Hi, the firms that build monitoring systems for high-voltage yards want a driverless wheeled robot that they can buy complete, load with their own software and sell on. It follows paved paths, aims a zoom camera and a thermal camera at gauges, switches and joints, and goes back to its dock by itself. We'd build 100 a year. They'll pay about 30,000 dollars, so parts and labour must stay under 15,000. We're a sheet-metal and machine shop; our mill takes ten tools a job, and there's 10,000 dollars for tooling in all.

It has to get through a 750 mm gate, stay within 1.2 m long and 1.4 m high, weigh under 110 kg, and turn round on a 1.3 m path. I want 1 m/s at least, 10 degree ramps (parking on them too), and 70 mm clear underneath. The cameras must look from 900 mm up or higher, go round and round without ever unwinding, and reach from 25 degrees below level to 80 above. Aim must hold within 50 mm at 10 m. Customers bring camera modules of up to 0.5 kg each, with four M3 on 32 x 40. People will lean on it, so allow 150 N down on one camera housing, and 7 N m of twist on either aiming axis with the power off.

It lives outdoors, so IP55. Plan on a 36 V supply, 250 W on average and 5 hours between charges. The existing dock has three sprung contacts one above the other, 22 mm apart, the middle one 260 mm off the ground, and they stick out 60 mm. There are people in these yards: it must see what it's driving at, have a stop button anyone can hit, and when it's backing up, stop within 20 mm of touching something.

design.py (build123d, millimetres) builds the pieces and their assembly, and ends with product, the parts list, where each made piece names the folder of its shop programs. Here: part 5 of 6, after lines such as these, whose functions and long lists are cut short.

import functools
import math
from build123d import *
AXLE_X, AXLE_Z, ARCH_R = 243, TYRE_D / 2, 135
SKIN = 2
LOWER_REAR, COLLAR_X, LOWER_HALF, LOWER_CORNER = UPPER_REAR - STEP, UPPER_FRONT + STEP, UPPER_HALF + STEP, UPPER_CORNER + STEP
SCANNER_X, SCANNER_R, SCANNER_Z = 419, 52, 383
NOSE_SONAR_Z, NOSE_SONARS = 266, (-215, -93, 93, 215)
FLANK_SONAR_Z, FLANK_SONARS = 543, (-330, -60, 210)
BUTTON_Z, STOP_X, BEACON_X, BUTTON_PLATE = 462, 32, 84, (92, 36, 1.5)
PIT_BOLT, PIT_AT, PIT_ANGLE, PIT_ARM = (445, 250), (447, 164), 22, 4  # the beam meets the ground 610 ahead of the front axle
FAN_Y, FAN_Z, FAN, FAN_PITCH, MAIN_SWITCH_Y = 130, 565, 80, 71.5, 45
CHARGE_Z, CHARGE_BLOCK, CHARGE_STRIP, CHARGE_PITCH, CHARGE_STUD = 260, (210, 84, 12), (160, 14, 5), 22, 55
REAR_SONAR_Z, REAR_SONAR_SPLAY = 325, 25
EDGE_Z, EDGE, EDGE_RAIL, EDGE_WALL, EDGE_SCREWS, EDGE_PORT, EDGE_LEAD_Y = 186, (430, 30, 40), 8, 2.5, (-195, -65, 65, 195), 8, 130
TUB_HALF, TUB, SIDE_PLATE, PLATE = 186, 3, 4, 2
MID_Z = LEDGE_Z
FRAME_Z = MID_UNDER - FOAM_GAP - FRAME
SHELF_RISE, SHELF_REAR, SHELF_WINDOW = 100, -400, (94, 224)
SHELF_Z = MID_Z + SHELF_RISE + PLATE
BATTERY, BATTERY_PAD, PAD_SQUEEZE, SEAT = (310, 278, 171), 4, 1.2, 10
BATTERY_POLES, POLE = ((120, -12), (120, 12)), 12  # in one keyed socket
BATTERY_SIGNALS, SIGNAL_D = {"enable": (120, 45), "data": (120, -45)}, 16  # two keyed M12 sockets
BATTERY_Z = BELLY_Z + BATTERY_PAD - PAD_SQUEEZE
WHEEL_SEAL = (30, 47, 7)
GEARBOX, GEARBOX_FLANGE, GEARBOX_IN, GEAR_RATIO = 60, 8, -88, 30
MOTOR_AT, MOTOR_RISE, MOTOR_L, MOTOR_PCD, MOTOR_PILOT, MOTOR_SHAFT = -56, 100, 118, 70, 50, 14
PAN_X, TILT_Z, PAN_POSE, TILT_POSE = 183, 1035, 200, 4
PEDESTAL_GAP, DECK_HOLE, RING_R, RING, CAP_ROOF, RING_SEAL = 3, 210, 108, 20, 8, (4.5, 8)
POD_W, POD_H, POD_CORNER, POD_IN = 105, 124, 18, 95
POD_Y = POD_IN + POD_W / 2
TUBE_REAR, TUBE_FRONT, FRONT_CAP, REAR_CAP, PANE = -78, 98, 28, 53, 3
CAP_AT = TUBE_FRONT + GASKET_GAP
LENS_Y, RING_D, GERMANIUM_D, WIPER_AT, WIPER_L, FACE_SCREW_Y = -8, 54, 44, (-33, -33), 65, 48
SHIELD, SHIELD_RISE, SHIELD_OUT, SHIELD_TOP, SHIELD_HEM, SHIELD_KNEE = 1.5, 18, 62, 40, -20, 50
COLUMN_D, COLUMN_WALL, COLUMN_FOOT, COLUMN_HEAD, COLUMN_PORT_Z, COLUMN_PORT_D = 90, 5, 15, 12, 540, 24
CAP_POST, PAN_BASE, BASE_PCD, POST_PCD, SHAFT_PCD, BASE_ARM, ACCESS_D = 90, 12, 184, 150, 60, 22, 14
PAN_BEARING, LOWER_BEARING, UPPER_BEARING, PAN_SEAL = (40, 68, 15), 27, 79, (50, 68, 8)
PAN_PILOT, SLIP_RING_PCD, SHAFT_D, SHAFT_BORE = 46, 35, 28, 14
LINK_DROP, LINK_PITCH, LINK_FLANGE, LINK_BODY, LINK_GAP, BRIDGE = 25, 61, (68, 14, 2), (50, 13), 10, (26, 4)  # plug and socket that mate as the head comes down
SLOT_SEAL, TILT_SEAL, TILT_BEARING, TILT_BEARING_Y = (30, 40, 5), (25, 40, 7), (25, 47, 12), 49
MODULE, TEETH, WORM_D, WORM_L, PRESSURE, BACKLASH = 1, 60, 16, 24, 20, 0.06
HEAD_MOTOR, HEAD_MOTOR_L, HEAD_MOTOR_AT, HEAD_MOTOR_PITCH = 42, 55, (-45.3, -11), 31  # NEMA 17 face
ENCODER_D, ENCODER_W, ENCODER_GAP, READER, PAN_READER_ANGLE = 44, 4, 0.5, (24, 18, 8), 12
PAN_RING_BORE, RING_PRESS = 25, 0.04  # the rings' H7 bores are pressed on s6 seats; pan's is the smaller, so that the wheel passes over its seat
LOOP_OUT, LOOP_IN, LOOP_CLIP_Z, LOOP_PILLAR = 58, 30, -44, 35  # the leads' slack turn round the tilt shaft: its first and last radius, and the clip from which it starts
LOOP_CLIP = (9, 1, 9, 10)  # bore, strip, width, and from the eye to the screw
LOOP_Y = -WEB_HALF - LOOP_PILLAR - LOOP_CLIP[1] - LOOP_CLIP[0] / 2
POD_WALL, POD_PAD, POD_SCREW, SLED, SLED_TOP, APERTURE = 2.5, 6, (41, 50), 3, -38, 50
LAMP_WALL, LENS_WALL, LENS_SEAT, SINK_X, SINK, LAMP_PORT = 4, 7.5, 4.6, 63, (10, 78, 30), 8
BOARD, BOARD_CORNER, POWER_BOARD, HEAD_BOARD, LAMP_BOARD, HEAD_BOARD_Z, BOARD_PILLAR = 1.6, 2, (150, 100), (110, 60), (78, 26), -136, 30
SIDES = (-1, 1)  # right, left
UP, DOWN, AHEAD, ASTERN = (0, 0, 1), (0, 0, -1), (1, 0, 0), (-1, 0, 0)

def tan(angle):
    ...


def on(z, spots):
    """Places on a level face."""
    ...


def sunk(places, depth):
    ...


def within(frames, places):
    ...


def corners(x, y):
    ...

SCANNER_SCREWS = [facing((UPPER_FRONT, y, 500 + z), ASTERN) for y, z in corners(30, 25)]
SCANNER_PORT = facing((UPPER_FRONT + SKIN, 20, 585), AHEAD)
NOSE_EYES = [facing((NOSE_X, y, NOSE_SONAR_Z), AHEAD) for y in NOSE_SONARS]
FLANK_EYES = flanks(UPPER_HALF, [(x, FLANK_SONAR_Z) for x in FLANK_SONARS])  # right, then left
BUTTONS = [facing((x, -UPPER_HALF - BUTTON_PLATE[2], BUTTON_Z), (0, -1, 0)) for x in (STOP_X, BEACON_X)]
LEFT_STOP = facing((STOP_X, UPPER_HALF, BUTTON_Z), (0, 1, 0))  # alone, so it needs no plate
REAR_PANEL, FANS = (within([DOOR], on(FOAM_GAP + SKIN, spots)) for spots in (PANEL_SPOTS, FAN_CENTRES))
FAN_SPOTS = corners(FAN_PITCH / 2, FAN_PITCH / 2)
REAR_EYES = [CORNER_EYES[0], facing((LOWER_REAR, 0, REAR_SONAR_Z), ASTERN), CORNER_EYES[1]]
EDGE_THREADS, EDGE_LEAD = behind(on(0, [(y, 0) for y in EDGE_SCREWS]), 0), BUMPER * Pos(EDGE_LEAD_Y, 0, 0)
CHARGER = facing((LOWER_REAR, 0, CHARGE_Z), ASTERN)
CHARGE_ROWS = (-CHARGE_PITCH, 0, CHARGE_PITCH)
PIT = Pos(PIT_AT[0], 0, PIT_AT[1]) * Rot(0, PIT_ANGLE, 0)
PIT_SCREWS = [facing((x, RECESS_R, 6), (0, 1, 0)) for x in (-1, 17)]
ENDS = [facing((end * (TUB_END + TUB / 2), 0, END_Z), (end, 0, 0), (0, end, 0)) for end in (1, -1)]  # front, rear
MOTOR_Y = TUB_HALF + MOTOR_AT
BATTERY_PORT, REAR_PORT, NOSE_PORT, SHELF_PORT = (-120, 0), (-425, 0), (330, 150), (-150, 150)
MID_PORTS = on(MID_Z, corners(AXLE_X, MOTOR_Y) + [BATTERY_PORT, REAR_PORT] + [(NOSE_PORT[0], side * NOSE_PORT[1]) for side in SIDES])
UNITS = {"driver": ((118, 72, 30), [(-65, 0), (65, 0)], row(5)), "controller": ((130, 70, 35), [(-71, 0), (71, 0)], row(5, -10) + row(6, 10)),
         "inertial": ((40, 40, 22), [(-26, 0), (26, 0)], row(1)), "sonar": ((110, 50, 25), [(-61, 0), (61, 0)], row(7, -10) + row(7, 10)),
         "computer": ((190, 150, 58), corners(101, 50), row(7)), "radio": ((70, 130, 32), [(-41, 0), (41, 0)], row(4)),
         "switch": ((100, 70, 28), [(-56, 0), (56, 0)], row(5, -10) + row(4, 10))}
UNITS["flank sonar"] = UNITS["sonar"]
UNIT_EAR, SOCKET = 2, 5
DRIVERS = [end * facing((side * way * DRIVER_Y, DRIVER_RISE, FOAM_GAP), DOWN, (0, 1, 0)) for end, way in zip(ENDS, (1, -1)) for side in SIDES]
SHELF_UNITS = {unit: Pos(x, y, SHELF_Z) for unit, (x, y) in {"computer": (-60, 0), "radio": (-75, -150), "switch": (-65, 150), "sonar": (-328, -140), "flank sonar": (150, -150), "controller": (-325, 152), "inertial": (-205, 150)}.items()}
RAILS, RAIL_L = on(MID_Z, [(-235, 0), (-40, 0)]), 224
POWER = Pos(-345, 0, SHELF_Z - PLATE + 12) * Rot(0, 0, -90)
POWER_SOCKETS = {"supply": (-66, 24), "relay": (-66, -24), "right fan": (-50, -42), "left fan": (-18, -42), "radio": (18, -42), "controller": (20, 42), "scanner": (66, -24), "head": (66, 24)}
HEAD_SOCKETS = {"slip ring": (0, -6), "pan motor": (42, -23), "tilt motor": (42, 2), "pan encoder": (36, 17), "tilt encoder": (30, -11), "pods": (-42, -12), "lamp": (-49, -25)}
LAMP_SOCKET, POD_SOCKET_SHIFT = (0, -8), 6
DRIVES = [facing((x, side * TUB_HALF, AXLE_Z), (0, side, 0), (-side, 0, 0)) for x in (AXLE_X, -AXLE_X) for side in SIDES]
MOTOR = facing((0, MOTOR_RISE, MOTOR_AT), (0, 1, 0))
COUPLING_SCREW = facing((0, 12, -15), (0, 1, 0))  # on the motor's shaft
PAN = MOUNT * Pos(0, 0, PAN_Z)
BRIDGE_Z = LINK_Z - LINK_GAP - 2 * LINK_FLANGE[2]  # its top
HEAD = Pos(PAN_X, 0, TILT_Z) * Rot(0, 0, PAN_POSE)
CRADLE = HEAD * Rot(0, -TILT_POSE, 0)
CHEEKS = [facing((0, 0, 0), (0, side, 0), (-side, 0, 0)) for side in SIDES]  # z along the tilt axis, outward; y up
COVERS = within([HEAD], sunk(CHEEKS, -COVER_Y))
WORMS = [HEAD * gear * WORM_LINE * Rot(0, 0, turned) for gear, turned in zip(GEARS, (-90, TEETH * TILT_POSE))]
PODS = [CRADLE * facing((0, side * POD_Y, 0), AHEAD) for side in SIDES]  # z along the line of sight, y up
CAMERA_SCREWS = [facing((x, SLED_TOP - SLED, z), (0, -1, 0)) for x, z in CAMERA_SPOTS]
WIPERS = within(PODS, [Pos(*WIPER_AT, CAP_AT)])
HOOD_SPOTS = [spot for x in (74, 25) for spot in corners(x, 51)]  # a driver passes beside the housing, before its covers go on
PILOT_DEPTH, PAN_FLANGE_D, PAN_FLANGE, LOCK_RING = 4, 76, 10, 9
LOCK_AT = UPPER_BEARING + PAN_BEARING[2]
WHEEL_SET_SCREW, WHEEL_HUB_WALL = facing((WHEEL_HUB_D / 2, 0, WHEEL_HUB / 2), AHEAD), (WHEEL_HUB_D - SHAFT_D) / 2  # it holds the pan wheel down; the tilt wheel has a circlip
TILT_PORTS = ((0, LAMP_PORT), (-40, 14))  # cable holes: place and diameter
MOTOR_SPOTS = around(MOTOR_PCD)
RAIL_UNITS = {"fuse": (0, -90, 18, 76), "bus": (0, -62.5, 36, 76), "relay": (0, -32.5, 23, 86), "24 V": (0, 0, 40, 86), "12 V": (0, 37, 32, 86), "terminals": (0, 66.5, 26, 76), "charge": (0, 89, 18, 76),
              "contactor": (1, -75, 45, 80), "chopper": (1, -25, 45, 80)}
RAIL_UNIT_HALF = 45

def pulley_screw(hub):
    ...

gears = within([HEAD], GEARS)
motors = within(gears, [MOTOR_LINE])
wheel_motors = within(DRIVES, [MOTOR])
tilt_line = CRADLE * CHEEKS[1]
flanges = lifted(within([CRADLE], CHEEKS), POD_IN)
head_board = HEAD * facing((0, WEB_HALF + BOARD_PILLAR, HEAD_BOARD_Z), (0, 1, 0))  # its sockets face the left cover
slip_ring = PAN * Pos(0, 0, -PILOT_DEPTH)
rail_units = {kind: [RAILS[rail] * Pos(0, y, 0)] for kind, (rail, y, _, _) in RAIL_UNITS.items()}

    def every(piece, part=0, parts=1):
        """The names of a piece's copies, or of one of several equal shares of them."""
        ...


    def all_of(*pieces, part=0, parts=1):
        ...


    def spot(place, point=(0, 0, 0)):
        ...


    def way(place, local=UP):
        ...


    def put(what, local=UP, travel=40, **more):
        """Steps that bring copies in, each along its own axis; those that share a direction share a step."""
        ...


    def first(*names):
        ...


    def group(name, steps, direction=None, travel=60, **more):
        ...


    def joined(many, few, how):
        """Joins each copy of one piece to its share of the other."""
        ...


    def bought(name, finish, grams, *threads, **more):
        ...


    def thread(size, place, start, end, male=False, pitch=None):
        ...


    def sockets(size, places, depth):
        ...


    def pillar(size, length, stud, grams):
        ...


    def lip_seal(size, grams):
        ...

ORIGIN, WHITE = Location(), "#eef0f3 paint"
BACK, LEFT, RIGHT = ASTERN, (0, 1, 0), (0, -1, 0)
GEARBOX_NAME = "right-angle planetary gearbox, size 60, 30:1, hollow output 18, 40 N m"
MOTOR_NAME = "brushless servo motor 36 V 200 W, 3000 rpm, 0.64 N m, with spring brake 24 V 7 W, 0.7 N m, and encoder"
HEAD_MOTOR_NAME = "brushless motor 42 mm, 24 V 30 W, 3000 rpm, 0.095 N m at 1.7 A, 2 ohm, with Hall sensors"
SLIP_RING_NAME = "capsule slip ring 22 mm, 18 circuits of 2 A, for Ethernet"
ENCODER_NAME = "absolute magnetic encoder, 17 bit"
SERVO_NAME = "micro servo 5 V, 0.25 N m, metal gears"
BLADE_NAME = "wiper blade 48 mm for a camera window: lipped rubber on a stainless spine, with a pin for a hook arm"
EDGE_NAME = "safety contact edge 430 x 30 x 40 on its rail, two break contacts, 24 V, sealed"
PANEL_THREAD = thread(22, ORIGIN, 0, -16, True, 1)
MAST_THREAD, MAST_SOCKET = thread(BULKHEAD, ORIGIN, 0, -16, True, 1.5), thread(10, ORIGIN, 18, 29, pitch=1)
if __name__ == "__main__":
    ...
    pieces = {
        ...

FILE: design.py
        "Pit nut": {"bought": "ISO7040 M8"}, "Driver nut": {"bought": "ISO10511 M4"}, "Strip nut": {"bought": "ISO4032 M4"}, "Sled nut": {"bought": "CLINCH M3"}, "Bulkhead nut": {"bought": "ISO4035 M16x1.5"},
        "Board standoff": {"bought": "STANDOFF M3x12"}, "Door standoff": {"bought": "STANDOFF M4x4"}, "End standoff": {"bought": "STANDOFF M4x5"}, "Driver stud": {"bought": "STUD M4x10"},
        "Dowel": {"bought": "ISO2338 4x12"}, "Carrier dowel": {"bought": "ISO2338 4x12"}, "Base dowel": {"bought": "ISO2338 8x20"},
        "Housing O-ring": {"bought": "ORING 62x2"}, "Spindle O-ring": {"bought": "ORING 4.2x1.1"}, "Tilt O-ring": {"bought": "ORING 22x1.5"},
        "Small neck O-ring": {"bought": "ORING 27x1.5"}, "Large neck O-ring": {"bought": "ORING 29x1.5"},
        **{piece: bought("spacer ring 6.4 x 12 x 2", "stainless steel", 1.3) for piece in ("Deck spacer", "Tray spacer")},
        **{piece: bought(f"bonded sealing washer M{size}", "stainless steel", size / 10) for piece, size in (("Housing washer", 8), ("Sink washer", 4))},
        **{piece: bought("spacer ring 4.3 x 7 x 1.3", "stainless steel", 0.25) for piece in ("Cover spacer", "Hood spacer")},
        "Strip sleeve": bought("brass spacer 4.3 x 8 x 8, nickel plated", "nickel", 2.4, material="brass C360"), "Strip washer": bought("brass washer 4.3 x 12 x 1, DIN 9021, nickel plated", "nickel", 0.8, material="brass C260"),
        "Strip spring": bought("conical spring washer M4, DIN 6796, pressed flat", "stainless steel", 0.4),
        "Tilt shim": bought("shim rings 37 x 47, DIN 988, a pack of 1.5 to 2.5 in steps of 0.05", "steel", 10), "Pod shim": bought("shim rings 22 x 30, DIN 988, a pack of 0.2 to 0.8 in steps of 0.1", "steel", 1.3),
        "Worm shim": bought("shim rings 13 x 19, DIN 988, a pack of 0.6 to 1.5 in steps of 0.05", "steel", 1.1),
        "Wheel clip": bought("circlip for a shaft of 28, DIN 471", "blackened steel", 3, material="spring steel", flexible=True),
        "Pod clip": bought("circlip for a shaft of 22, DIN 471", "blackened steel", 1.5, material="spring steel", flexible=True),
        "Worm wheel": bought("throated worm wheel, module 1, 60 teeth, right hand, for a worm of 16 at 38 centres; bore 28 H7, keyway 8 P9 to DIN 6885, hub tapped M4", "bronze", 250,
                             *sockets(4, [WHEEL_SET_SCREW], WHEEL_HUB_WALL), material="phosphor bronze"),
        "V-ring": bought("V-ring in a steel case, type RB, 80 x 100 x 5.5", "black rubber", 25, material="rubber NBR"),
        "Axle key": bought("parallel key 6 x 6 x 25, DIN 6885 A", "steel", 7), "Head key": bought("parallel key 6 x 6 x 16, DIN 6885 A", "steel", 4), "Wheel key": bought("parallel key 8 x 7 x 16, DIN 6885 A", "steel", 6),
        "Wheel circlip": bought("circlip for a bore of 47, DIN 472", "blackened steel", 6, material="spring steel", flexible=True),
        "Pan circlip": bought("circlip for a bore of 68, DIN 472", "blackened steel", 15, material="spring steel", flexible=True),
        "Wheel seal": lip_seal(WHEEL_SEAL, 14), "Pan seal": lip_seal(PAN_SEAL, 24), "Slot seal": lip_seal(SLOT_SEAL, 9), "Tilt seal": lip_seal(TILT_SEAL, 10),
        "Lock ring": bought("self-locking ring nut M40 x 1.5 with face holes", "blackened steel", 75, thread(40, ORIGIN, 0, LOCK_RING, pitch=1.5)),
        "Shelf pillar": pillar(6, SHELF_RISE, 12, 23), "Cap pillar": pillar(4, CAP_POST, CAP_ROOF, 10), "Shield pillar": pillar(4, SHIELD_RISE, 6, 2),
        "Board pillar": pillar(3, BOARD_PILLAR, 6, 2), "Plug pillar": pillar(3, LINK_DROP, 6, 2), "Loop pillar": pillar(3, LOOP_PILLAR, 6, 2.5),
        "Loop clip": bought("P-clip for a bundle of 9, for M3", "black plastic", 0.6, material="PA6"),
        "Cap plug": bought("flush blanking plug for a 14 mm hole", "#eef0f3 plastic", 1, material="TPE"),
        **{piece: bought(f"sleeve grommet for a hole of {size}", "black rubber", 1, material="rubber EPDM") for piece, size in (("Lamp bush", LAMP_PORT), ("Port bush", TILT_PORTS[1][1]), ("Column bush", COLUMN_PORT_D), ("Edge bush", EDGE_PORT))},
        # each lead pierces the membrane, which grips and seals it; the membrane is not drawn
        **{piece: bought(f"membrane grommet for a 28 mm hole in {wall} mm", "black rubber", 3, material="rubber EPDM") for piece, wall in (("Deck grommet", PLATE), ("Scanner grommet", 2 * SKIN))},
        "Tyre valve": bought("snap-in valve TR412 with cap", "black rubber", 7, material="rubber EPDM"),
        "Tyre": bought("pneumatic tyre 10 x 2.5 for a 7 inch rim, tubeless", "#2f2f31 rubber", 750, material="rubber NR"),
        "Gearbox": bought(GEARBOX_NAME, "aluminium", 1150, *sockets(5, within([MOTOR], on(0, MOTOR_SPOTS)), 14)), "Gearbox output": bought(GEARBOX_NAME, "steel", 250), "Gearbox input": bought(GEARBOX_NAME, "steel", 150, *sockets(5, [COUPLING_SCREW], 5)),
        "Wheel motor": bought(MOTOR_NAME, "black paint", 1100), "Wheel rotor": bought(MOTOR_NAME, "steel", 300),
        "Battery": bought("lithium iron phosphate battery 36 V 47 Ah, with protection, balancing, thermistor, 60 A fuse, charge gauge, a keyed, touch-safe power socket, "
                          "an M12 enable socket for a key contact, which switches the output, and an M12 socket for isolated CAN", "#27496d paint", 16500),
        "Wheel driver": bought("servo driver 20 to 50 V, 10 A, 20 A peak, CAN, with safe torque off, a 24 V brake output and a brake release input", "black paint", 280),
        "Motion controller": bought("motion controller 24 V 3 W, CAN and RS-485", "#3a6ea5 paint", 250),
        "Inertial unit": bought("inertial unit 5 V 0.5 W", "#d9731a paint", 50),
        "Sonar controller": bought("ultrasonic controller 12 V 2 W, 12 channels", "black plastic", 90),
        "Computer": bought("fanless industrial computer 12 V 35 W, with positioning receiver and sound input", "#4b4f55 paint", 1600),
        "Radio": bought("5.8 GHz wireless bridge 24 V 8 W", "aluminium", 300),
        "Network switch": bought("Ethernet switch 12 V 3 W, 8 ports and a supply socket", "#35506b paint", 250),
        "Rail": bought("top-hat rail 35 x 7.5, EN 60715", "zinc steel", 70),
        "Main fuse": bought("fuse holder with 40 A fuse, 60 V DC, with rail clip", "light grey plastic", 70),
        "Contactor": bought("contactor 60 V DC 50 A, coil 24 V, with rail clip", "dark grey plastic", 330),
        "Safety relay": bought("safety relay 24 V, two channels, three safety contacts of 6 A and a signal contact, with rail clip", "yellow plastic", 180),
        "Converter 24 V": bought("isolated converter 36 V to 24 V 240 W, with rail clip", "aluminium", 650),
        "Converter 12 V": bought("isolated converter 36 V to 12 V 100 W, with rail clip", "aluminium", 400),
        "Terminal block": bought("two-pole distribution block 60 A with a fuse for each branch, with rail clip", "light grey plastic", 90),
        "Drive block": bought("two-pole distribution block 80 A with a 20 A fuse for each of five branches, with rail clip", "light grey plastic", 130),
        "Brake chopper": bought("brake chopper 46 V with resistor, 50 W, 1 kJ a stop, with rail clip", "aluminium", 280),
        "Charge relay": bought("charging relay 60 V DC 16 A with fuse, coil 36 V, with rail clip", "light grey plastic", 80),
        "Sonar": bought("ultrasonic sensor 40 kHz 12 V, sealed, in a rubber sleeve", "#f4f5f7 plastic", 15, material="rubber EPDM"),  # only its sleeve, 1.5 thick, is rubber
        "Edge rail": bought(EDGE_NAME, "aluminium", 170, *sockets(4, EDGE_THREADS, EDGE_RAIL), material="aluminium 6063-T6"), "Contact edge": bought(EDGE_NAME, "black rubber", 190, material="rubber EPDM"),
        "Pit sensor": bought("laser distance sensor 24 V 1 W, to 2 m, sealed", "#b4b2aa paint", 160, *sockets(4, sunk(PIT_SCREWS, PIT_ARM), 10)),
        "Scanner": bought("outdoor laser scanner 24 V 8 W, 270 degrees, Ethernet", "#17181a plastic", 1100, *sockets(5, sunk(SCANNER_SCREWS, SKIN), 10)),
        "Stop button": bought("emergency stop switch 22 mm, two break contacts, 24 V 2 A", "#b3202c plastic", 45, PANEL_THREAD),
        "Warning lamp": bought("LED indicator 22 mm, 24 V 0.5 W", "#c2402f plastic", 20, PANEL_THREAD),
        "Main switch": bought("key switch 22 mm, 48 V 2 A", "black plastic", 50, PANEL_THREAD),
        "Service port": bought("sealed Ethernet socket 22 mm with cap", "black plastic", 25, PANEL_THREAD),
        "Release socket": bought("sealed 24 V inlet 22 mm with cap, 3 A", "black plastic", 25, PANEL_THREAD),
        "Panel nut": bought("panel nut M22 x 1", "nickel", 8, thread(22, ORIGIN, 0, 5, pitch=1)),
        "Fan": bought("fan 80 x 25, 24 V 2 W, with tapped holes", "black plastic", 80, *sockets(4, on(25, FAN_SPOTS), 25)),
        "Louvre": bought("louvre with filter mat for an 80 mm fan", "#e6e8ea plastic", 30),
        "Bulkhead": bought("bulkhead socket M16 with seal", "brass", 55, MAST_THREAD, thread(10, ORIGIN, 18, 28, True, 1)),
        "Aerial": bought("glass-fibre rod antenna 5.8 GHz", "white plastic", 90, MAST_SOCKET),
        "Microphone": bought("outdoor stalk microphone 5 V", "#1d1d1f plastic", 60, MAST_SOCKET),
        "Dome antenna": bought("positioning antenna 5 V, stud mount", "#eef0f3 plastic", 130, MAST_THREAD),
        "Slip ring": bought(SLIP_RING_NAME, "black plastic", 30), "Slip ring rotor": bought(SLIP_RING_NAME, "black plastic", 5),
        "Head plug": bought("blind-mate panel plug, 16 poles of 3 A, screened", "black plastic", 14), "Head socket": bought("blind-mate panel socket, 16 poles of 3 A, screened, floating 1.5 mm", "black plastic", 20),
        "Collimator": bought("collimator 11.5 mm, 16 degrees, for a 3535 LED, self-adhesive", "clear", 0.5, material="acrylic"),
        "Wiper blade": bought(BLADE_NAME, "black rubber", 0.3, material="rubber EPDM"), "Blade spine": bought(BLADE_NAME, "stainless steel", 1.8, material="stainless steel 304"),
        **{piece: bought(f"code ring {ENCODER_D} x {ENCODER_W} on a steel hub, bore {bore} H7, for an {ENCODER_NAME}", "steel", grams) for piece, bore, grams in (("Encoder ring", SHAFT_D, 25), ("Pan encoder ring", PAN_RING_BORE, 29))},
        "Encoder reader": bought(f"read head of an {ENCODER_NAME}, 5 V, for a ring of {ENCODER_D}", "black plastic", 6),
        "Head motor": bought(HEAD_MOTOR_NAME, "black paint", 300, *sockets(3, on(0, corners(HEAD_MOTOR_PITCH / 2, HEAD_MOTOR_PITCH / 2)), 5)), "Head rotor": bought(HEAD_MOTOR_NAME, "steel", 70),
        "Large pulley": bought("toothed pulley GT2, 36 teeth, bore 8", "aluminium", 13, *sockets(3, [pulley_screw(18)], 5)),
        "Small pulley": bought("toothed pulley GT2, 16 teeth, bore 5", "aluminium", 4, *sockets(3, [pulley_screw(13)], 4)),
        "Belt": bought("toothed belt GT2, 146 x 6", "black rubber", 2, material="rubber CR"),
        "Zoom camera": bought("zoom camera module 1080p, 30 x, 12 V 5 W, Ethernet", "black paint", 300, *sockets(3, sunk(CAMERA_SCREWS, SLED), 6)),
        "Thermal camera": bought("thermal camera module 640 x 512, 12 V 3 W, Ethernet", "black paint", 260, *sockets(3, sunk(CAMERA_SCREWS, SLED), 6)),
        "Pane": bought("toughened glass 103 x 122 x 3, with five holes", "#16202b plastic", 92, material="glass"),
        "Germanium window": bought("germanium window 44 x 2, hard carbon coat", "#1b1d26 plastic", 16, material="glass"),
        "Wiper servo": bought(SERVO_NAME, "black plastic", 12), "Servo output": bought(SERVO_NAME, "brass", 2),
    }

    WHEELS = ("front right", "front left", "rear right", "rear left")
    AXES = ("pan", "tilt")
    bodies = {
        "frame": [],
        **{f"{name} wheel": all_of("Axle", "Axle key", "Wheel bearing inner", "Gearbox output", "Hub", "Hub cap", "Hub bolt", "Rim", "Tyre", "Tyre valve", "Rim ring", "Ring screw", "Wheel screw", part=k, parts=4) for k, name in enumerate(WHEELS)},
        **{f"{name} rotor": all_of("Wheel rotor", "Gearbox input", "Coupling screw", part=k, parts=4) for k, name in enumerate(WHEELS)},
        "head": all_of("Head housing", "Pan hub", "Pan spacer", "Pan circlip", "Pan seal", "V-ring", "Pan bearing outer", "Pan hub screw", "Slot seal", "Dowel", "Cover gasket", "Right cover", "Left cover",
                       "Cover screw", "Tilt bearing outer", "Tilt seal", "Head board", "Board pillar", "Head board screw", "Encoder reader", "Reader screw", "Worm carrier", "Carrier screw",
                       "Worm bearing outer", "Worm shim", "Bearing plate", "Plate screw", "Head motor", "Head motor screw", "Belt", "Carrier dowel", "Reader block", "Reader block screw",
                       "Neck collar", "Collar set screw", "Cover spacer", "Tilt shim", "Type plate", "Type plate screw", "Loop pillar", "Loop clip", "Loop screw"),
        "slip ring": every("Slip ring rotor"),
        "pods": ["Worm wheel-2", "Wheel key-2",
                 *all_of("Tilt shaft", "Encoder ring", "Head key", "Pod shim", "Hood spacer", "Port bush", "Lamp bush", "Tilt O-ring", "Tilt bearing inner", "Lamp neck", "Neck set screw", "Lamp base", "Neck screw", "Lamp sink", "Sink washer", "Sink screw", "Lamp board", "Lamp board screw", "Lamp gasket", "Lamp hood",
                         "Hood screw", "Lamp lens", "Pod flange", "Flange screw", "Flange set screw", "Right pod tube", "Left pod tube", "Pod gasket", "Front cap", "Front cap screw", "Rear cap",
                         "Rear cap screw", "Camera sled", "Zoom camera", "Thermal camera", "Camera screw", "Pane", "Thermal face", "Window ring", "Germanium window", "Shield pillar",
                         "Right sunshield", "Left sunshield", "Shield screw", "Wiper servo", "Servo screw", "Small neck O-ring", "Large neck O-ring", "Wheel clip", "Pod clip", "Collimator", "Sled nut", "Sled screw", "Face screw")],
        **{f"{axis} worm": all_of("Worm", "Worm bearing inner", "Large pulley", "Large pulley screw", part=k, parts=2) for k, axis in enumerate(AXES)},
        **{f"{axis} rotor": all_of("Head rotor", "Small pulley", "Small pulley screw", part=k, parts=2) for k, axis in enumerate(AXES)},
        **{f"{side} wiper": all_of("Servo output", "Wiper spindle", "Spline screw", "Spindle O-ring", "Wiper arm", "Wiper hub", "Wiper blade", "Blade spine", "Wiper screw", part=k, parts=2) for k, side in enumerate(("right", "left"))},
    }

    def hinge(name, parent, body, place, axis=None, **more):
        return {"name": name, "type": "hinge", "on": parent, "moves": body, "at": spot(place), "axis": list(axis or way(place)), **more}

    joints = [
        *[hinge(f"{name} wheel", "frame", f"{name} wheel", place, LEFT) for name, place in zip(WHEELS, DRIVES)],
        *[hinge(f"{name} rotor", "frame", f"{name} rotor", place) for name, place in zip(WHEELS, wheel_motors)],
        hinge("pan", "frame", "head", PAN * Pos(0, 0, LOCK_AT)),
        hinge("slip ring", "frame", "slip ring", slip_ring * Pos(0, 0, 24)),
        hinge("tilt", "head", "pods", HEAD * CHEEKS[0], range=[-30 - TILT_POSE, 90 - TILT_POSE]),
        *[hinge(f"{axis} worm", "head", f"{axis} worm", place) for axis, place in zip(AXES, WORMS)],
        *[hinge(f"{axis} rotor", "head", f"{axis} rotor", place) for axis, place in zip(AXES, motors)],
        *[hinge(f"{side} wiper", "pods", f"{side} wiper", place * Pos(0, 0, FRONT_CAP), range=[0, 85]) for side, place in zip(("right", "left"), WIPERS)],
    ]
    couples = [
        *[{"follows": f"{name} rotor", "drive": f"{name} wheel", "ratio": GEAR_RATIO, "between": [f"Gearbox input-{k}", f"Gearbox output-{k}"], "unit": True} for k, name in enumerate(WHEELS, 1)],
        *[{"follows": f"{axis} worm", "drive": axis, "ratio": sign * TEETH, "between": [f"Worm-{k}", f"Worm wheel-{k}"]} for k, axis, sign in zip((1, 2), AXES, SIDES)],
        *[{"follows": f"{axis} rotor", "drive": f"{axis} worm", "between": [f"Small pulley-{k}", f"Large pulley-{k}"], "belt": f"Belt-{k}"} for k, axis in enumerate(AXES, 1)],
        {"follows": "slip ring", "drive": "pan", "ratio": 1, "cable": True},  # no cable pulls: the rotor's own leads, tied to the housing, twist it round
    ]
    # wheels: 0.64 N m x 30 x 0.9; head: 0.095 N m x 2.25 x 60 x 0.38 through belt and worm, and its peak is the bridges' limit of 2.4 A
    drives = [
        *[{"joint": f"{name} wheel", "by": [f"Wheel motor-{k}", f"Wheel rotor-{k}"], "rated": 17, "peak": 40, "speed": 600, "brake": True} for k, name in enumerate(WHEELS, 1)],
        *[{"joint": axis, "by": [f"Head motor-{k}", f"Head rotor-{k}"], "rated": 4.8, "peak": 7, "speed": speed} for k, axis, speed in zip((1, 2), AXES, (60, 30))],
        *[{"joint": f"{side} wiper", "by": [f"Wiper servo-{k}", f"Servo output-{k}"], "rated": 0.12, "peak": 0.25, "speed": 300} for k, side in enumerate(("right", "left"), 1)],
    ]

    skirt_sonars = every("Sonar")[:len(NOSE_EYES)] + every("Sonar")[-len(REAR_EYES):]

    # All welds are TIG; those of tub and shells run all round. The shells' laser-cut edges are rounded before coating. Panes and lens are bonded with silicone, the base sleeves with
    # retaining compound. Worms and lip seals are greased, and the V-ring's track on the cap is left bare of powder.
    # Screws without a lock nut have a locking patch; those that lead in from the weather, a sealing coat on thread and head.
    # The screwed joints of pan hub and housing, lamp neck and base, and scanner bracket and wall are bedded in sealant, which is not drawn
    # Bearings, dowels and clinch parts are drawn to their nominal sizes; their tolerances or knurls give the press fit
    joins = [
        *[[a, b, "weld"] for a in all_of("Tub half", "Cross beam") for b in all_of("Side plate", "Top frame")], *joined("Tub half", "Belly ring", "weld"),
        *joined("Side plate", "Top frame", "weld"), *joined("Side plate", "Belly ring", "weld"), *joined("Skirt post", "Side plate", "weld"), *joined("Catch lug", "Side plate", "weld"), *joined("Battery seat", "Battery tray", "weld"),
        *joined(all_of("Nose slope", "Ledge", "Chin", "Recess"), "Skirt", "weld"), *joined(all_of("Collar", "Nose lug", "Recess"), "Nose slope", "weld"),
        *joined("Collar", "Ledge", "weld"), *joined(all_of("Recess back", "Chin"), "Recess", "weld"),
        *joined(all_of("Upper wall", "Deck ring"), "Deck", "weld"), *joined("Brow cap", "Brow", "weld"), *joined("Pedestal", "Pedestal cap", "weld"), *joined(all_of("Column foot", "Column head", "Socket bridge"), "Column tube", "weld"),
        *joined("Skirt nut", "Skirt", "press"), *joined("Middle deck nut", "Middle deck", "press"), *joined(all_of("Shelf nut", "Board standoff"), "Shelf", "press"),
        *joined(all_of("Wall nut", "Door standoff"), "Upper wall", "press"), *joined("Bracket nut", "Scanner bracket", "press"), *joined("End standoff", "Tub half", "press"), *joined("Driver stud", "End cover", "press"),
        *joined(skirt_sonars + every("Edge bush"), "Skirt", "press"), *joined(every("Sonar")[4:8] + every("Sonar")[9:15], "Upper wall", "press"), ["Sonar-9", "Brow-1", "press"],
        *joined(all_of("Main fuse", "Drive block", "Safety relay", "Converter 24 V", "Converter 12 V", "Terminal block", "Charge relay"), ["Rail-1"], "clamp"), *joined(all_of("Contactor", "Brake chopper"), ["Rail-2"], "clamp"),
        *joined("Wheel bearing inner", "Axle", "press"), *joined("Wheel seal", "Bearing housing", "press"), *joined("Tyre", "Rim", "press"), *joined("Tyre valve", "Rim", "press"),
        *joined(all_of("Pan bearing outer", "Pan seal", "V-ring"), "Pan hub", "press"), *joined(all_of("Slot seal", "Dowel", "Carrier dowel"), "Head housing", "press"),
        ["Tilt bearing outer-2", "Left cover-1", "press"], *joined("Tilt seal", all_of("Right cover", "Left cover"), "press"),
        *joined("Worm bearing inner", "Worm", "press"), *joined("Pan encoder ring", "Pan shaft", "press"), *joined("Encoder ring", "Tilt shaft", "press"), *joined("Base dowel", "Column head", "press"), *joined("Sled nut", "Camera sled", "press"),
        *joined("Base sleeve", "Pan base", "glue"), *joined("Collimator", "Lamp board", "glue"), *joined("Pan bearing inner", "Pan shaft", "press"), *joined("Cap plug", "Pedestal cap", "press"), *joined("Port bush", "Tilt shaft", "press"),
        *joined("Lamp bush", all_of("Tilt shaft", "Lamp base", "Lamp sink"), "press"),
        *joined("Column bush", "Column tube", "press"), *joined("Blade spine", "Wiper arm", "snap"), *joined(all_of("Battery pad", "Tray gasket"), "Battery tray", "glue"), *joined("Deck gasket", "Top frame", "glue"),
        *joined("End gasket", "Tub half", "glue"), *joined("Door gasket", "Upper wall", "glue"), *joined("Pedestal seal", "Deck ring", "glue"), ["Seam strip-1", "Middle deck-1", "glue"],
        ["Pane-1", "Front cap-1", "glue"], *joined(all_of("Thermal face", "Window ring"), ["Front cap-2"], "glue"), *joined("Germanium window", "Window ring", "glue"), *joined("Lamp lens", "Lamp hood", "glue"),
        *joined("Cover gasket", "Head housing", "glue"), *joined("Lamp gasket", "Lamp base", "glue"), *joined("Gland plate", "Bearing housing", "glue"), *joined(all_of("Wheel clip", "Pod clip"), "Tilt shaft", "clamp"),
    ]

    def rings(joint, number):
        return [f"{joint} bearing inner-{number}", f"{joint} bearing outer-{number}"]

    def drive_unit(k):
        one = lambda *pieces: all_of(*pieces, part=k, parts=4)
        out = way(DRIVES[k])
        axle = first(*one("Axle")) + put(rings("Wheel", 2 * k + 1), DOWN, 90) + put(rings("Wheel", 2 * k + 2), UP, 60) + put(one("Axle key"), LEFT, 20)
        steps = (first(*one("Bearing housing")) + put(one("Gland plate"), UP, 60) + group(f"axle {k + 1}", axle, out, 140) + put(one("Wheel circlip")) + put(one("Wheel seal")) + put(one("Housing O-ring"), UP, 80)
                 + put(one("Gearbox", "Gearbox output"), DOWN, 90))
        steps[-1]["put"] += one("Gearbox input")
        steps += put(one("Gearbox screw")) + put(one("Wheel motor", "Wheel rotor")) + put(one("Motor screw"), UP, 130) + put(one("Coupling screw"))
        steps += put(one("Hub cap")[:1]) + put(one("Hub bolt")[:1])
        wheel = first(*one("Rim")) + put(one("Tyre valve")) + put(one("Tyre"), DOWN, 70) + put(one("Rim ring"), DOWN) + put(one("Ring screw"))
        return (group(f"drive {k + 1}", steps, path=[[0, -90 * out[1], 0], [0, 0, 300]]) + put(one("Housing washer")) + put(one("Housing screw")) + put(one("Hub")) + put(one("Hub cap")[1:]) + put(one("Hub bolt")[1:])
                + group(f"wheel {k + 1}", wheel, out, 80) + put(one("Wheel screw")))

    def end_cover(k):
        one = lambda *pieces: all_of(*pieces, part=k, parts=2)
        steps = first(*one("End cover")) + put(one("Driver stud"), DOWN, 15) + put(one("Wheel driver")) + put(one("Driver nut"))
        return put(one("End gasket")) + group(f"end cover {k + 1}", steps, way(ENDS[k])) + put(one("End screw"))

    def worm_drive(k):
        one = lambda *pieces: all_of(*pieces, part=k, parts=2)
        worm = first(*one("Worm")) + put(rings("Worm", 2 * k + 1), DOWN) + put(rings("Worm", 2 * k + 2))
        steps = (first(*one("Worm carrier")) + group(f"{AXES[k]} worm", worm, way(WORMS[k]), 70) + put(one("Worm shim")) + put(one("Bearing plate")) + put(one("Plate screw"))
                 + put(one("Head motor", "Head rotor"), DOWN, 70) + put(one("Head motor screw"))
                 + put(one("Large pulley")) + put(one("Large pulley screw"), UP, 12) + put(one("Small pulley")) + put(one("Small pulley screw"), UP, 12) + put(one("Belt"), in_place="wound"))  # the belt is laid over both pulleys with the motor slid in
        dowels, into_mesh = one("Carrier dowel"), [[3 * v for v in way(gears[k], RIGHT)], [80 * v for v in way(gears[k])]]
        if k:  # the tilt drive is laid beside its wheel, pushed into the throat, and pinned through the web from behind
            return group("tilt drive", steps, path=into_mesh) + put(dowels, DOWN, 60) + put(one("Carrier screw"), UP, 60)
        return put(dowels, UP, 60) + group("pan drive", steps, way(gears[k]), 80) + put(one("Carrier screw"), UP, 60)

    def cover(k, name):
        one = lambda *pieces: all_of(*pieces, part=k, parts=2)
        steps = first(name) + put(one("Tilt seal"), DOWN) + (put("Type plate") + put("Type plate screw") if k else put("Tilt shim", DOWN)) + put(rings("Tilt", k + 1), DOWN)
        return put(one("Dowel")) + put(one("Cover gasket"), UP, 60) + put(one("Cover spacer")) + group(name[:-2].lower(), steps, way(COVERS[k]), 70) + put(one("Cover screw"))

    def pod(k, tube, camera, shield, window):
        one = lambda *pieces: all_of(*pieces, part=k, parts=2)
        spindle = first(*one("Wiper spindle")) + put(one("Spindle O-ring"), UP, 20) + put(one("Wiper servo", "Servo output"), DOWN, 20) + put(one("Spline screw"), UP, 10)
        cap = first(*one("Front cap")) + group(f"wiper drive {k + 1}", spindle, way(PODS[k], DOWN), 45) + put(one("Servo screw"))
        sled = first(*one("Camera sled")) + put(one("Sled nut"), UP, 15) + put([camera], LEFT) + put(one("Camera screw"))
        wiper = first(*one("Wiper arm")) + [{"put": one("Wiper blade", "Blade spine"), "path": [[4 * v for v in way(PODS[k], BACK)], [20 * v for v in way(PODS[k], DOWN)]]}]
        steps = (first(tube) + put(one("Tilt O-ring"), DOWN) + put(one("Pod flange"), DOWN) + put(one("Flange screw")) + put(one("Pod gasket")[1:]) + group(f"front cap {k + 1}", cap, way(PODS[k])) + put(one("Front cap screw"))
                 + [step for piece in window for step in put(piece)] + group(f"wiper {k + 1}", wiper, way(PODS[k]), 30) + put(one("Wiper hub")) + put(one("Wiper screw")))
        return (put([f"Head key-{k + 1}"], LEFT, 20) + group(f"pod {k + 1}", steps, way(flanges[k]))
                + [{"put": one(piece), "path": [[15 * v for v in way(flanges[k])], [120 * v for v in way(PODS[k], DOWN)]]} for piece in ("Pod shim", "Pod clip")] + put(one("Flange set screw"), UP, 180)
                + group(f"camera {k + 1}", sled, way(PODS[k], DOWN), 220) + put(one("Sled screw")) + put(one("Pod gasket")[:1], DOWN) + put(one("Rear cap")) + put(one("Rear cap screw"), UP, 60)
                + put(one("Shield pillar")) + put([shield], LEFT, 120) + put(one("Shield screw")))

    def rail(k, *units):
        return group(f"rail {k}", first(f"Rail-{k}") + [step for unit in units for step in put(unit, LEFT, 220)], UP)

    tub = (first("Belly ring-1") + put("Tub half", AHEAD) + put(["Side plate-1"], RIGHT) + put(["Side plate-2"], LEFT) + put("Cross beam", UP, 80) + put("Skirt post") + put("Catch lug", BACK) + put("Top frame")
           + put("End standoff", DOWN, 15))
    battery = (first("Battery tray-1") + put("Battery seat") + put("Tray gasket") + put("Tray spacer") + put("Battery pad") + put("Battery") + put("Battery strap", UP, 180) + put("Strap screw"))
    lower_shell = (first("Skirt-1") + put("Nose slope") + put("Collar") + put("Ledge") + group("recess", first("Recess-1") + put("Recess back", BACK), AHEAD, 100) + put(["Chin-1"], DOWN, 20) + put(["Chin-2"], UP, 20) + put("Nose lug") + put("Skirt nut", UP, 15)
                   + group("charger", first("Charging block-1") + put("Strip sleeve") + put("Charging strip") + put("Strip screw") + put("Strip washer") + put("Strip spring")
                           + put(every("Strip nut", 0, 2)) + put(every("Strip nut", 1, 2)), BACK) + put("Charger screw") + put(skirt_sonars)
                   + put("Edge bush", UP, 15) + put(all_of("Edge rail", "Contact edge")) + put("Edge screw")
                   + group("pit sensor", first("Pit arm-1") + put("Pit sensor", RIGHT) + put("Pit screw"), AHEAD, 90) + put("Pit bolt", UP, 25) + [{"put": every("Pit nut"), "path": [[0, 15, 0], [-90, 0, 0], [0, 0, -120]]}]  # the nut is driven, from inside the shell
                   + put("Nose block", UP, 80) + put("Block screw"))
    middle_deck = first("Middle deck-1") + put("Middle deck nut", UP, 15) + put(every("Deck grommet")[:len(MID_PORTS)], UP, 15)
    column = first("Column foot-1") + put("Column tube") + put("Socket bridge", UP, 60) + put("Column head") + put("Base dowel") + put("Column bush", UP, 15) + put("Head socket", UP, 70) + put("Socket screw", UP, 60)
    shelf = (first("Shelf-1") + put("Shelf nut", UP, 15) + put("Board standoff", DOWN, 15) + put(every("Deck grommet")[len(MID_PORTS):], UP, 15)
             + put(all_of("Computer", "Radio", "Network switch", "Sonar controller", "Motion controller", "Inertial unit")) + put("Shelf unit screw") + put("Power board") + put("Power board screw"))
    upper_shell = (first("Upper wall-1") + put("Deck") + put("Deck ring") + put("Wall nut", UP, 15) + put("Door standoff", DOWN, 15) + put("Door gasket") + put("Pedestal seal") + put("Button plate")
                   + put(all_of("Stop button", "Warning lamp"), UP, 50) + put(every("Panel nut")[:3], UP, 50) + put(every("Sonar")[4:8] + every("Sonar")[9:15]) + put(all_of("Bulkhead", "Dome antenna")) + put("Bulkhead nut") + put(all_of("Aerial", "Microphone")))
    service_door = first("Door-1") + put(all_of("Main switch", "Service port", "Release socket"), UP, 50) + put(every("Panel nut")[3:], UP, 50) + put("Fan") + put("Louvre") + put("Fan screw")
    scanner = first("Scanner bracket-1") + put("Bracket nut", UP, 15) + put("Scanner", AHEAD, 130) + put("Scanner screw")
    brow = first("Brow-1") + put("Brow cap") + put(["Sonar-9"])

    pan_unit = (first("Pan hub-1") + put(rings("Pan", 2), DOWN, 100) + put("Pan spacer", DOWN, 90) + put("Pan sleeve", DOWN, 90) + put(rings("Pan", 1), DOWN) + put("Pan circlip", DOWN) + put("Pan seal") + put("Pan shaft", DOWN, 150)  # pressed against the upper inner ring
                + put("Lock ring", UP, 60) + put(["Wheel key-1"], LEFT, 20) + put(["Worm wheel-1"]) + put("Wheel set screw", UP, 15) + put("Pan encoder ring")
                + put(all_of("Slip ring", "Slip ring rotor"), DOWN, 50) + put("Slip ring screw"))
    lamp = first("Lamp base-1") + put("Lamp sink") + put("Sink washer") + put("Sink screw") + put(every("Lamp bush")[1:], UP, 15) + put("Lamp board", UP, 15) + put("Lamp board screw") + put("Collimator", UP, 15)
    hood = first("Lamp hood-1") + put("Lamp lens")
    tilt_shaft = first("Tilt shaft-1") + put(["Lamp bush-1"], UP, 15) + put("Small neck O-ring", DOWN, 100) + put("Large neck O-ring", UP, 100)
    pedestal = first("Pedestal cap-1") + put("Pedestal", DOWN) + put("Nut bar", BACK, 20) + put("Wall screw") + put("Chamfer screw") + put("Cap pillar", UP, 200)
    pan_reader = first("Reader block-1") + put(["Encoder reader-1"]) + put(every("Reader screw", 0, 2))
    head = (first("Head housing-1") + group("pan unit", pan_unit, DOWN) + put("Pan hub screw", UP, 130) + put("V-ring", DOWN, 130) + put("Neck collar", DOWN, 130) + put("Collar set screw")
            + group("pedestal", pedestal, DOWN, 140) + group("base", first("Pan base-1") + put("Base sleeve"), DOWN, 180) + put("Shaft screw", UP, 100) + put("Pedestal screw", UP, 100)
            + put("Plug pillar", UP, 100) + put("Head plug", DOWN, 80) + put("Plug screw", UP, 80)
            + put("Lamp neck", UP, 130) + group("tilt shaft", tilt_shaft, way(tilt_line), 200) + put("Neck set screw", UP, 15) + put("Slot seal", DOWN, 90) + put("Encoder ring", DOWN, 80)
            + [{"put": every("Port bush"), "path": [[10 * v for v in way(CRADLE)], [80 * v for v in way(tilt_line, DOWN)]]}]
            + put(["Wheel key-2"], LEFT, 15) + put(["Worm wheel-2"], UP, 90) + put("Wheel clip", UP, 70) + put(["Encoder reader-2"], UP, 50) + put(every("Reader screw", 1, 2), UP, 50)
            + group("pan reader", pan_reader, way(tilt_line)) + put("Reader block screw", UP, 50)
            + group("lamp", lamp, way(CRADLE)) + put("Neck screw") + put("Lamp gasket") + put("Hood spacer") + group("hood", hood, way(CRADLE))
            + [{"put": [name], "path": [[25 * v for v in way(CRADLE, DOWN)], [y * v for v in way(CRADLE, LEFT)]]} for name, (_, y) in zip(every("Hood screw"), HOOD_SPOTS)]
            + worm_drive(0) + worm_drive(1) + put("Board pillar", UP, 50) + put("Head board") + put("Head board screw")
            + put("Loop pillar", UP, 50) + put("Loop clip") + put("Loop screw") + cover(0, "Right cover-1") + cover(1, "Left cover-1")
            + pod(0, "Right pod tube-1", "Zoom camera-1", "Right sunshield-1", ["Pane"]) + pod(1, "Left pod tube-1", "Thermal camera-1", "Left sunshield-1", ["Thermal face", "Face screw", "Window ring", "Germanium window"]))
    order = [
        *group("tub", tub), *[step for k in range(4) for step in drive_unit(k)],
        *end_cover(0), *end_cover(1),
        *group("lower shell", lower_shell, UP, 260), *put("Skirt screw"), *put("Collar screw"),
        *put("Deck gasket"), *put("Deck spacer"), *group("middle deck", middle_deck, UP), *put("Deck screw"), *put("Seam strip", UP, 60), *group("column", column, UP), *put("Foot screw"),
        *rail(1, "Main fuse", "Drive block", "Safety relay", "Converter 24 V", "Converter 12 V", "Terminal block", "Charge relay"), *rail(2, "Contactor", "Brake chopper"), *put("Rail screw"),
        *put("Shelf pillar"), *group("shelf", shelf, UP, 280), *put("Shelf screw"),
        *group("upper shell", upper_shell, UP, 380), *put("Low screw"), *put("High screw"), *group("door", service_door, BACK), *put("Door screw"),
        *group("scanner", scanner, AHEAD, 130), *put("Bracket screw"), *put("Scanner grommet", UP, 15), *group("brow", brow, AHEAD, 130), *put("Brow screw"),
        *group("head", head, UP, 100), *put("Base screw", UP, 480), *put("Cap plug", UP, 380),
        *group("battery", battery, DOWN, 205), *put("Tray catch", DOWN), *put("Catch screw"), *put("Tray screw"),  # lifted by its hand-holds, the robot stands on blocks under the side plates; a jack raises the tray
    ]


    # Rails
    #   36 V, 40 A, live while the key is on: battery's plug, main fuse, terminal block. With the key off, the battery's own switch is open.
    #   36 V drive bus, 28 A rated and 64 A for two seconds: main fuse, contactor, drive block, four drivers at 2.5 mm2 each.
    #     Only its negative pole is linked to the terminal block. The brake chopper holds it under 46 V when the battery takes no charge.
    #   36 V charge, 10 A: strips, brass sleeves, lugs, charge relay, terminal block. The strips are dead until the dock feeds the relay's coil.
    #   24 V, 10 A: isolated converter, power board; fused there for safety relay, controller, radio, scanner, fans and head (2 A).
    #   24 V brakes, 2 A: power board, second contact of the safety relay, the drivers' safe torque off inputs and brake outputs.
    #   24 V head drives, 3 A: power board, third contact of the safety relay, power board, slip ring, both bridges and the servos' converter.
    #   12 V, 8 A: isolated converter; computer, network switch, sonar controllers. 12 V, 1.5 A in the head: head board.
    #   5 V: made on the power board, the head board and the controller, for their logic and encoders.
    # Loads and inputs
    #   Wheel motor and brake: its driver's motor and brake outputs, by the orange cable. Encoder: that driver, by the green one.
    #   Stop buttons and contact edge: in series in both channels of the safety relay. Its first contact drops the contactor; the second takes the wheels' torque off
    #     and lets the brakes close, by a yellow cable to each driver; the third cuts pan, tilt and wipers; the signal contact tells the controller.
    #     The robot backs at 0.1 m/s; relay and brakes stop it in 80 ms and 9 mm, within the edge's 15 mm. The dock's contacts reach over the edge.
    #   Release socket: 24 V from a hand-held pack to the drivers' brake release inputs, by the yellow cables, so a dead robot can be pushed.
    #   Key switch: the battery's enable socket, by the thin grey two-core lead.
    #   Battery's gauge (charge, current, cell voltages, temperature): motion controller, by isolated CAN. At 25% the robot goes home.
    #   Drivers (CAN), inertial unit, pit sensor, warning lamp: motion controller. Fans (right in, left out): switched on the power board.
    #   Sonars, nine ahead and three astern: one sonar controller; three on each flank: the other. Motion controller, scanner, radio, computer, zoom camera and thermal camera: a port of the network switch each.
    #   Antennas: radio. Positioning antenna, microphone, sonar controllers and service port: computer.
    #   Pan and tilt motors and encoders: two bridges, each limited to 2.4 A, and two inputs on the head board. This is fed through the head's plug and the slip ring:
    #     one circuit for 24 V, two for the drives, three for the return, two Ethernet links, and RS-485 from the controller by way of the power board.
    #   Cameras, wiper servos and lamp (fused at 0.75 A): head board, through a slack turn round the tilt shaft and along its bore. The three leads are fine-stranded, and laced into one bundle there.
    #   The head board stands on the housing and is plugged up before the left cover goes on; no lead reaches a cover.
    # Leads end in keyed plugs or ring lugs (on the charging studs, between brass washer and spring) and are tied down every 100 mm; plugs, lugs and ties are not drawn
    BEND = 3.3  # radius of a cable's bends, in diameters

    def cable(d, colour, *stations):
        """Runs straight from corner to corner; a corner is a point of the frame, or (body, point)."""
        on_body, points = zip(*[(s[0], Vector(*s[1])) if isinstance(s[0], str) else ("frame", Vector(*s)) for s in stations])
        ways = [(b - a).normalized() for a, b in zip(points, points[1:])]
        through = [(on_body[0], points[0], ways[0])]
        for body, corner, before, after in zip(on_body[1:], points[1:], ways, ways[1:]):
            reach = BEND * d * tan(before.get_angle(after) / 2)
            through += [(body, corner - before * reach, before), (body, corner + after * reach, after)]
        through.append((on_body[-1], points[-1], ways[-1]))
        return {"d": d, "finish": f"{colour} rubber", "through": [[body, [round(v, 2) for v in point], [round(v, 4) for v in heading]] for body, point, heading in through]}

    def carried(body, place, *points):
        return [(body, spot(place, point)) for point in points]

    def rise(point, level):
        return [point, (point[0], point[1], level)]

    def fall(point, level):
        return rise(point, level)[::-1]

    def level(z, *spots):
        return [(x, y, z) for x, y in spots]

    def plug(unit, number, copy=0):
        (_, _, height), _, plugs = UNITS[unit]
        return spot(DRIVERS[copy] if unit == "driver" else SHELF_UNITS[unit], (*plugs[number], height + SOCKET))

    def terminal(unit, end, height, across=0, lead=30):
        """A terminal on the front (1) or rear (-1) of a rail unit, and a corner before it."""
        return [spot(rail_units[unit][0], (end * (RAIL_UNIT_HALF + out), across, height)) for out in (0, lead)]

    def shoulder(unit, end, across=0):
        """A terminal on top of a rail unit, under the shelf's window."""
        return spot(rail_units[unit][0], (end * 34, across, RAIL_UNITS[unit][3] - 20))

    def power(socket):
        return spot(POWER, (*POWER_SOCKETS[socket], BOARD))

    def tail(place, length, lead):
        return [spot(place, (0, 0, -length - out)) for out in (0, lead)]

    def head_lead(d, colour, socket, *corners, shift=0, onward=()):
        """Rises from its socket on the head board toward the cover, and runs to the first corner (x, z) at that height."""
        (x, y), top, ((u, v), *rest) = HEAD_SOCKETS[socket], BOARD + BEND * d + 0.2, corners
        return cable(d, colour, *carried("head", head_board, (x + shift, y, BOARD), (x + shift, y, top), (u, HEAD_BOARD_Z - v, top)), *carried("head", HEAD, *rest), *onward)

    LOW, HIGH, TOP, LOFT = MID_Z + 58, MID_Z + 72, MID_Z + 88, SHELF_Z + 92  # levels of the harness
    POLE_Z, MOTOR_END, UNDER_DECK = BATTERY_Z + BATTERY[2] + POLE, AXLE_Z + MOTOR_RISE + MOTOR_L - 11, FRAME_Z - 8
    (pole_x, pole_y), (port_x, port_y), (hatch_x, hatch_y), well_x, rear_x = BATTERY_POLES[1], NOSE_PORT, SHELF_PORT, BATTERY_PORT[0], REAR_PORT[0]

    def battery_lead(side, unit, colour):
        """Its loop lets the tray down far enough to pull the plug."""
        loop = level(POLE_Z + 22, (pole_x, side * pole_y), (0, side * 125), (well_x, side * 4.5))
        return cable(6, colour, (pole_x, side * pole_y, POLE_Z), *loop, (well_x, side * 4.5, MID_Z + 34), *terminal(unit, 1, 34)[::-1])

    def battery_signal(socket, side, top):
        """From that level above the battery's grommet down to a signal socket, with the same loop."""
        x, height = well_x + 7 * side, POLE_Z + 15
        return [*rise((x, 0, top), height), (0, side * 150, height), *fall((*BATTERY_SIGNALS[socket], POLE_Z), height)]

    def wheel_leads(k):
        """Supply, CAN, stop line, motor and encoder; each is long enough to be unplugged with the end cover drawn off."""
        x, (end, side) = DRIVES[k].position.X, (math.copysign(1, v) for v in tuple(DRIVES[k].position)[:2])
        y = side * MOTOR_Y

        def to_driver(number, lane, z):
            socket = plug("driver", number, k)
            return [(x + end * lane, socket[1], z), (x + end * lane, *socket[1:]), socket]

        through_port = lambda lane, z, number: [*rise((x + end * lane, y, z), UNDER_DECK), *to_driver(number, lane, UNDER_DECK)]
        feed = terminal("bus", -1, 12 + 9 * k, 8 * side, 75 - 10 * k) + level(LOW, (-355 + 10 * k, side * (MOTOR_Y + 15 + 15 * end)))
        bus = rise(plug("controller", k), LOFT - 12 - 5 * k) + rise((hatch_x + 4 * end, side * hatch_y, LOFT - 12 - 5 * k), HIGH)
        stop = terminal("relay", -1, 36 + 6 * k, 5 * side, 16 + 4 * k) + [(RAILS[0].position.X - RAIL_UNIT_HALF - 16 - 4 * k, y - 7 * side, HIGH + 8), *rise((x, y - 7 * side, HIGH + 8), UNDER_DECK)]
        return [cable(6, "grey", *feed, *through_port(-4, LOW, 2)), cable(4, "violet", *bus, *through_port(4, HIGH, 3)), cable(3, "yellow", *stop, *to_driver(4, 10, UNDER_DECK)),
                *[cable(d, colour, (x, y - side * (GEARBOX - 3) / 2, MOTOR_END + up), (x, y - side * 50, MOTOR_END + up), *to_driver(number, lane, MOTOR_END + up))
                  for d, colour, up, number, lane in ((7, "orange", -5, 0, -28), (5, "green", 5, 1, -16))]]

    def nose_sonar(k):
        side, x, lane = math.copysign(1, NOSE_SONARS[k]), port_x + (-3 if k in (0, 3) else 3), 4 * k - 200
        return cable(3, "black", *tail(NOSE_EYES[k], 24, 40), *rise((x, side * port_y, NOSE_SONAR_Z), LOFT - 40), *level(LOFT - 40, (x - 40, lane), (-260, lane)), *fall(plug("sonar", 1 + k), LOFT - 40))

    def rear_sonar(k):
        """Up through the rear grommet, and over the shelf's rear flange."""
        x, y, height = rear_x + 6, 4 * (k - 1), LOFT - 30 - 4 * k
        inward = tail(REAR_EYES[k], 24, 20)[:2 if y else 1]
        return cable(3, "black", *inward, *rise((x, y, REAR_SONAR_Z), height), (x, -95, height), *fall(plug("sonar", 7 + k), height))

    def flank_sonar(k):
        """Leads from the left flank pass ahead of the column."""
        left, lane = k >= len(FLANK_SONARS), 285 - 5 * k
        over = level(FLANK_SONAR_Z, (lane, 150), (lane, -100)) if left else []
        return cable(3, "black", *tail(FLANK_EYES[k], 24, 30), *over, *fall(plug("flank sonar", k + 8 if left else k + 1), FLANK_SONAR_Z))

    def tilt_lead(d, colour, socket, z, aside, outward, onward, shift=0):
        """Through the web at z, up through the clip, once round the shaft in a free spiral, and into its port; aside and outward: its place in the bundle.

        Looking up unwinds the spiral: its mean radius is 44 as drawn, 58 at 90 degrees up and 40 at 30 down, in a room from 15 to 69.
        """
        x, lane, port, crest = -LOOP_OUT - outward, LOOP_Y + aside, TILT_PORTS[1][0] + aside, LOOP_IN + outward

        def spiral(body, place, y, angle):
            step = (LOOP_IN - LOOP_OUT) / 360
            turned, radius = place * Rot(0, angle, 0), LOOP_OUT + outward + step * angle
            return [body, spot(turned, (-radius, y, 0)), way(turned, Vector(-math.degrees(step), 0, radius).normalized())]

        lead = head_lead(d, colour, socket, (x, z), (x, lane, z), (x, lane, LOOP_CLIP_Z + LOOP_CLIP[2]), shift=shift)
        lead["through"] += [spiral("head", HEAD, lane, angle) for angle in range(0, 211, 42)] + [spiral("pods", CRADLE, port, 330)]
        lead["through"] += cable(d, colour, *carried("pods", CRADLE, (-crest, port, 0), (-crest, port, crest), (outward - 1.5, port, crest), (outward - 1.5, port, 0)), *onward)["through"]
        return lead

    def pod_leads(k, side, rear):
        inside = carried("pods", CRADLE, (-1.5, side * (POD_IN + 16), 0), (-30, side * (POD_IN + 30), 0), (-30, side * POD_Y, 0), (rear, side * POD_Y, 0))
        x = WIPER_AT[0] - 2
        return [tilt_lead(4, "blue", "pods", -75 + 3 * side, 2.2 * side, 0, inside, POD_SOCKET_SHIFT * side),
                cable(2, "black", *carried("pods", PODS[k], (-15, 10, rear), (-15, 10, -8), (x, 10, -8), (x, -26, 20), (x, -26, CAP_AT - 22)))]

    column_run = lambda y: [(PAN_X - COLUMN_D, y, COLUMN_PORT_Z), *rise((PAN_X, y, COLUMN_PORT_Z), BRIDGE_Z - LINK_GAP)]
    scanner_run = lambda y, z: [(SCANNER_X - 25, SCANNER_PORT.position.Y + y, SCANNER_PORT.position.Z + z), (port_x - 20, SCANNER_PORT.position.Y + y, SCANNER_PORT.position.Z + z)]
    scanner_lead = lambda y, z: [(*scanner_run(y, z)[0][:2], SCANNER_Z + 162), *scanner_run(y, z)]
    cables = [
        battery_lead(-1, "fuse", "red"), battery_lead(1, "terminals", "black"),
        cable(6, "red", terminal("fuse", 1, 16)[0], terminal("contactor", -1, 16, -15)[0]), cable(6, "red", terminal("contactor", -1, 16, 6)[0], terminal("bus", 1, 16, -6.5)[0]),
        cable(6, "black", *terminal("bus", 1, 16, 11), *terminal("terminals", 1, 16, -6)[::-1]),
        cable(5, "grey", *terminal("bus", 1, 44), *terminal("chopper", -1, 44, -10)[::-1]),
        cable(4, "red", *terminal("fuse", -1, 48, 0, 20), *terminal("terminals", -1, 50, 0, 20)[::-1]),
        *[cable(5, "grey", *terminal("terminals", 1, z, 8, lead), *terminal(unit, 1, z, -8, lead)[::-1]) for unit, z, lead in (("24 V", 43, 26), ("12 V", 50, 19))],
        cable(3, "grey", *tail(REAR_PANEL[0], 42, 30), *rise((hatch_x, 6 - hatch_y, FAN_Z), TOP - 8), *battery_signal("enable", 1, TOP - 8)),
        cable(4, "violet", *rise(plug("controller", 10), LOFT - 5), *rise((hatch_x, hatch_y - 6, LOFT - 5), TOP - 8), *battery_signal("data", -1, TOP - 8)),
        *[cable(4, colour, *tail(CHARGER * Pos(CHARGE_STUD, row_y, 0), 12, 20), *rise((rear_x, row_y / 4, FRAME_Z - 30), MID_Z + 30 + row_y / 3), *terminal("charge", -1, 30 + row_y / 3, 4, 90)[::-1])
          for row_y, colour in zip(CHARGE_ROWS, ("black", "white", "red"))],
        *[cable(3.5, colour, *terminal("charge", 1, z, 6, 14), *terminal("terminals", 1, z, 3, 14)[::-1]) for colour, z in (("black", 12), ("red", 24))],
        *[lead for k in range(4) for lead in wheel_leads(k)],
        cable(5, "red", *rise(shoulder("24 V", -1), LOFT - 35), *fall(power("supply"), LOFT - 35)),
        cable(4, "yellow", *rise(power("relay"), LOFT - 43), *fall(shoulder("relay", -1), LOFT - 43)),
        cable(4, "yellow", *tail(BUTTONS[0], 42, 70), (-130, -130, BUTTON_Z - 20), *terminal("relay", 1, 62, 0, 60)[::-1]),
        cable(4, "yellow", *tail(LEFT_STOP, 42, 70), *level(BUTTON_Z, (-140, 130), (-140, RAIL_UNITS["relay"][1] + 7)), *terminal("relay", 1, 42, 7, 50)[::-1]),
        cable(4, "yellow", *tail(EDGE_LEAD, 0, 24), (LOWER_REAR + 24, EDGE_LEAD_Y, FRAME_Z - 22), *rise((rear_x - 6, 0, FRAME_Z - 22), MID_Z + 20), (rear_x - 6, RAIL_UNITS["relay"][1], MID_Z + 20), terminal("relay", -1, 20)[0]),
        cable(3, "yellow", *terminal("relay", 1, 52), *terminal("contactor", -1, 52, 15)[::-1]),
        cable(3, "yellow", *rise(shoulder("relay", -1, 7), LOFT - 16), *fall(plug("controller", 6), LOFT - 16)),
        cable(3, "yellow", *tail(REAR_PANEL[2], 42, 30), *fall(shoulder("relay", -1, -7), FAN_Z)),
        *[cable(3, "black", *[spot(fan, (side * (FAN / 2 + out), -30 - 3 * side, -SKIN - 12)) for out in (0, 15)], *fall(power(name), FAN_Z - 30 - 3 * side)) for fan, side, name in zip(FANS, SIDES, ("right fan", "left fan"))],
        cable(4, "grey", *rise(power("controller"), LOFT - 26), *fall(plug("controller", 4), LOFT - 26)),
        cable(3, "black", *rise(plug("inertial", 0), LOFT - 38), *fall(plug("controller", 9), LOFT - 38)),
        cable(3, "black", *tail(BUTTONS[1], 42, 30), *level(BUTTON_Z - 8, (-40, -160)), *rise((hatch_x, -6 - hatch_y, BUTTON_Z - 8), LOFT + 4), *fall(plug("controller", 8), LOFT + 4)),
        cable(4, "black", *carried("frame", PIT, (-28, 0, -10), (-80, 0, -10)), *rise((port_x, port_y - 6, NOSE_SONAR_Z - 30), LOFT - 32), *level(LOFT - 32, (200, 205), (-280, 205)), *fall(plug("controller", 7), LOFT - 32)),
        cable(5, "blue", *rise(plug("controller", 5), LOFT - 22), *level(LOFT - 22, (-300, 190), (-150, 190)), *fall(plug("switch", 0), LOFT - 22)),
        *[cable(4, "red", *rise(shoulder("12 V", 1, across), LOFT - 6), *fall(plug(unit, number), LOFT - 6)) for unit, number, across in (("computer", 0, 0), ("switch", 1, 9), ("sonar", 0, -9), ("flank sonar", 0, -4.5))],
        cable(3, "red", *rise(power("radio"), LOFT - 20), *fall(plug("radio", 3), LOFT - 20)),
        cable(5, "blue", *rise(plug("radio", 2), LOFT + 8), *fall(plug("switch", 2), LOFT + 8)),
        cable(5, "blue", *rise(plug("computer", 5), LOFT), *fall(plug("switch", 3), LOFT)),
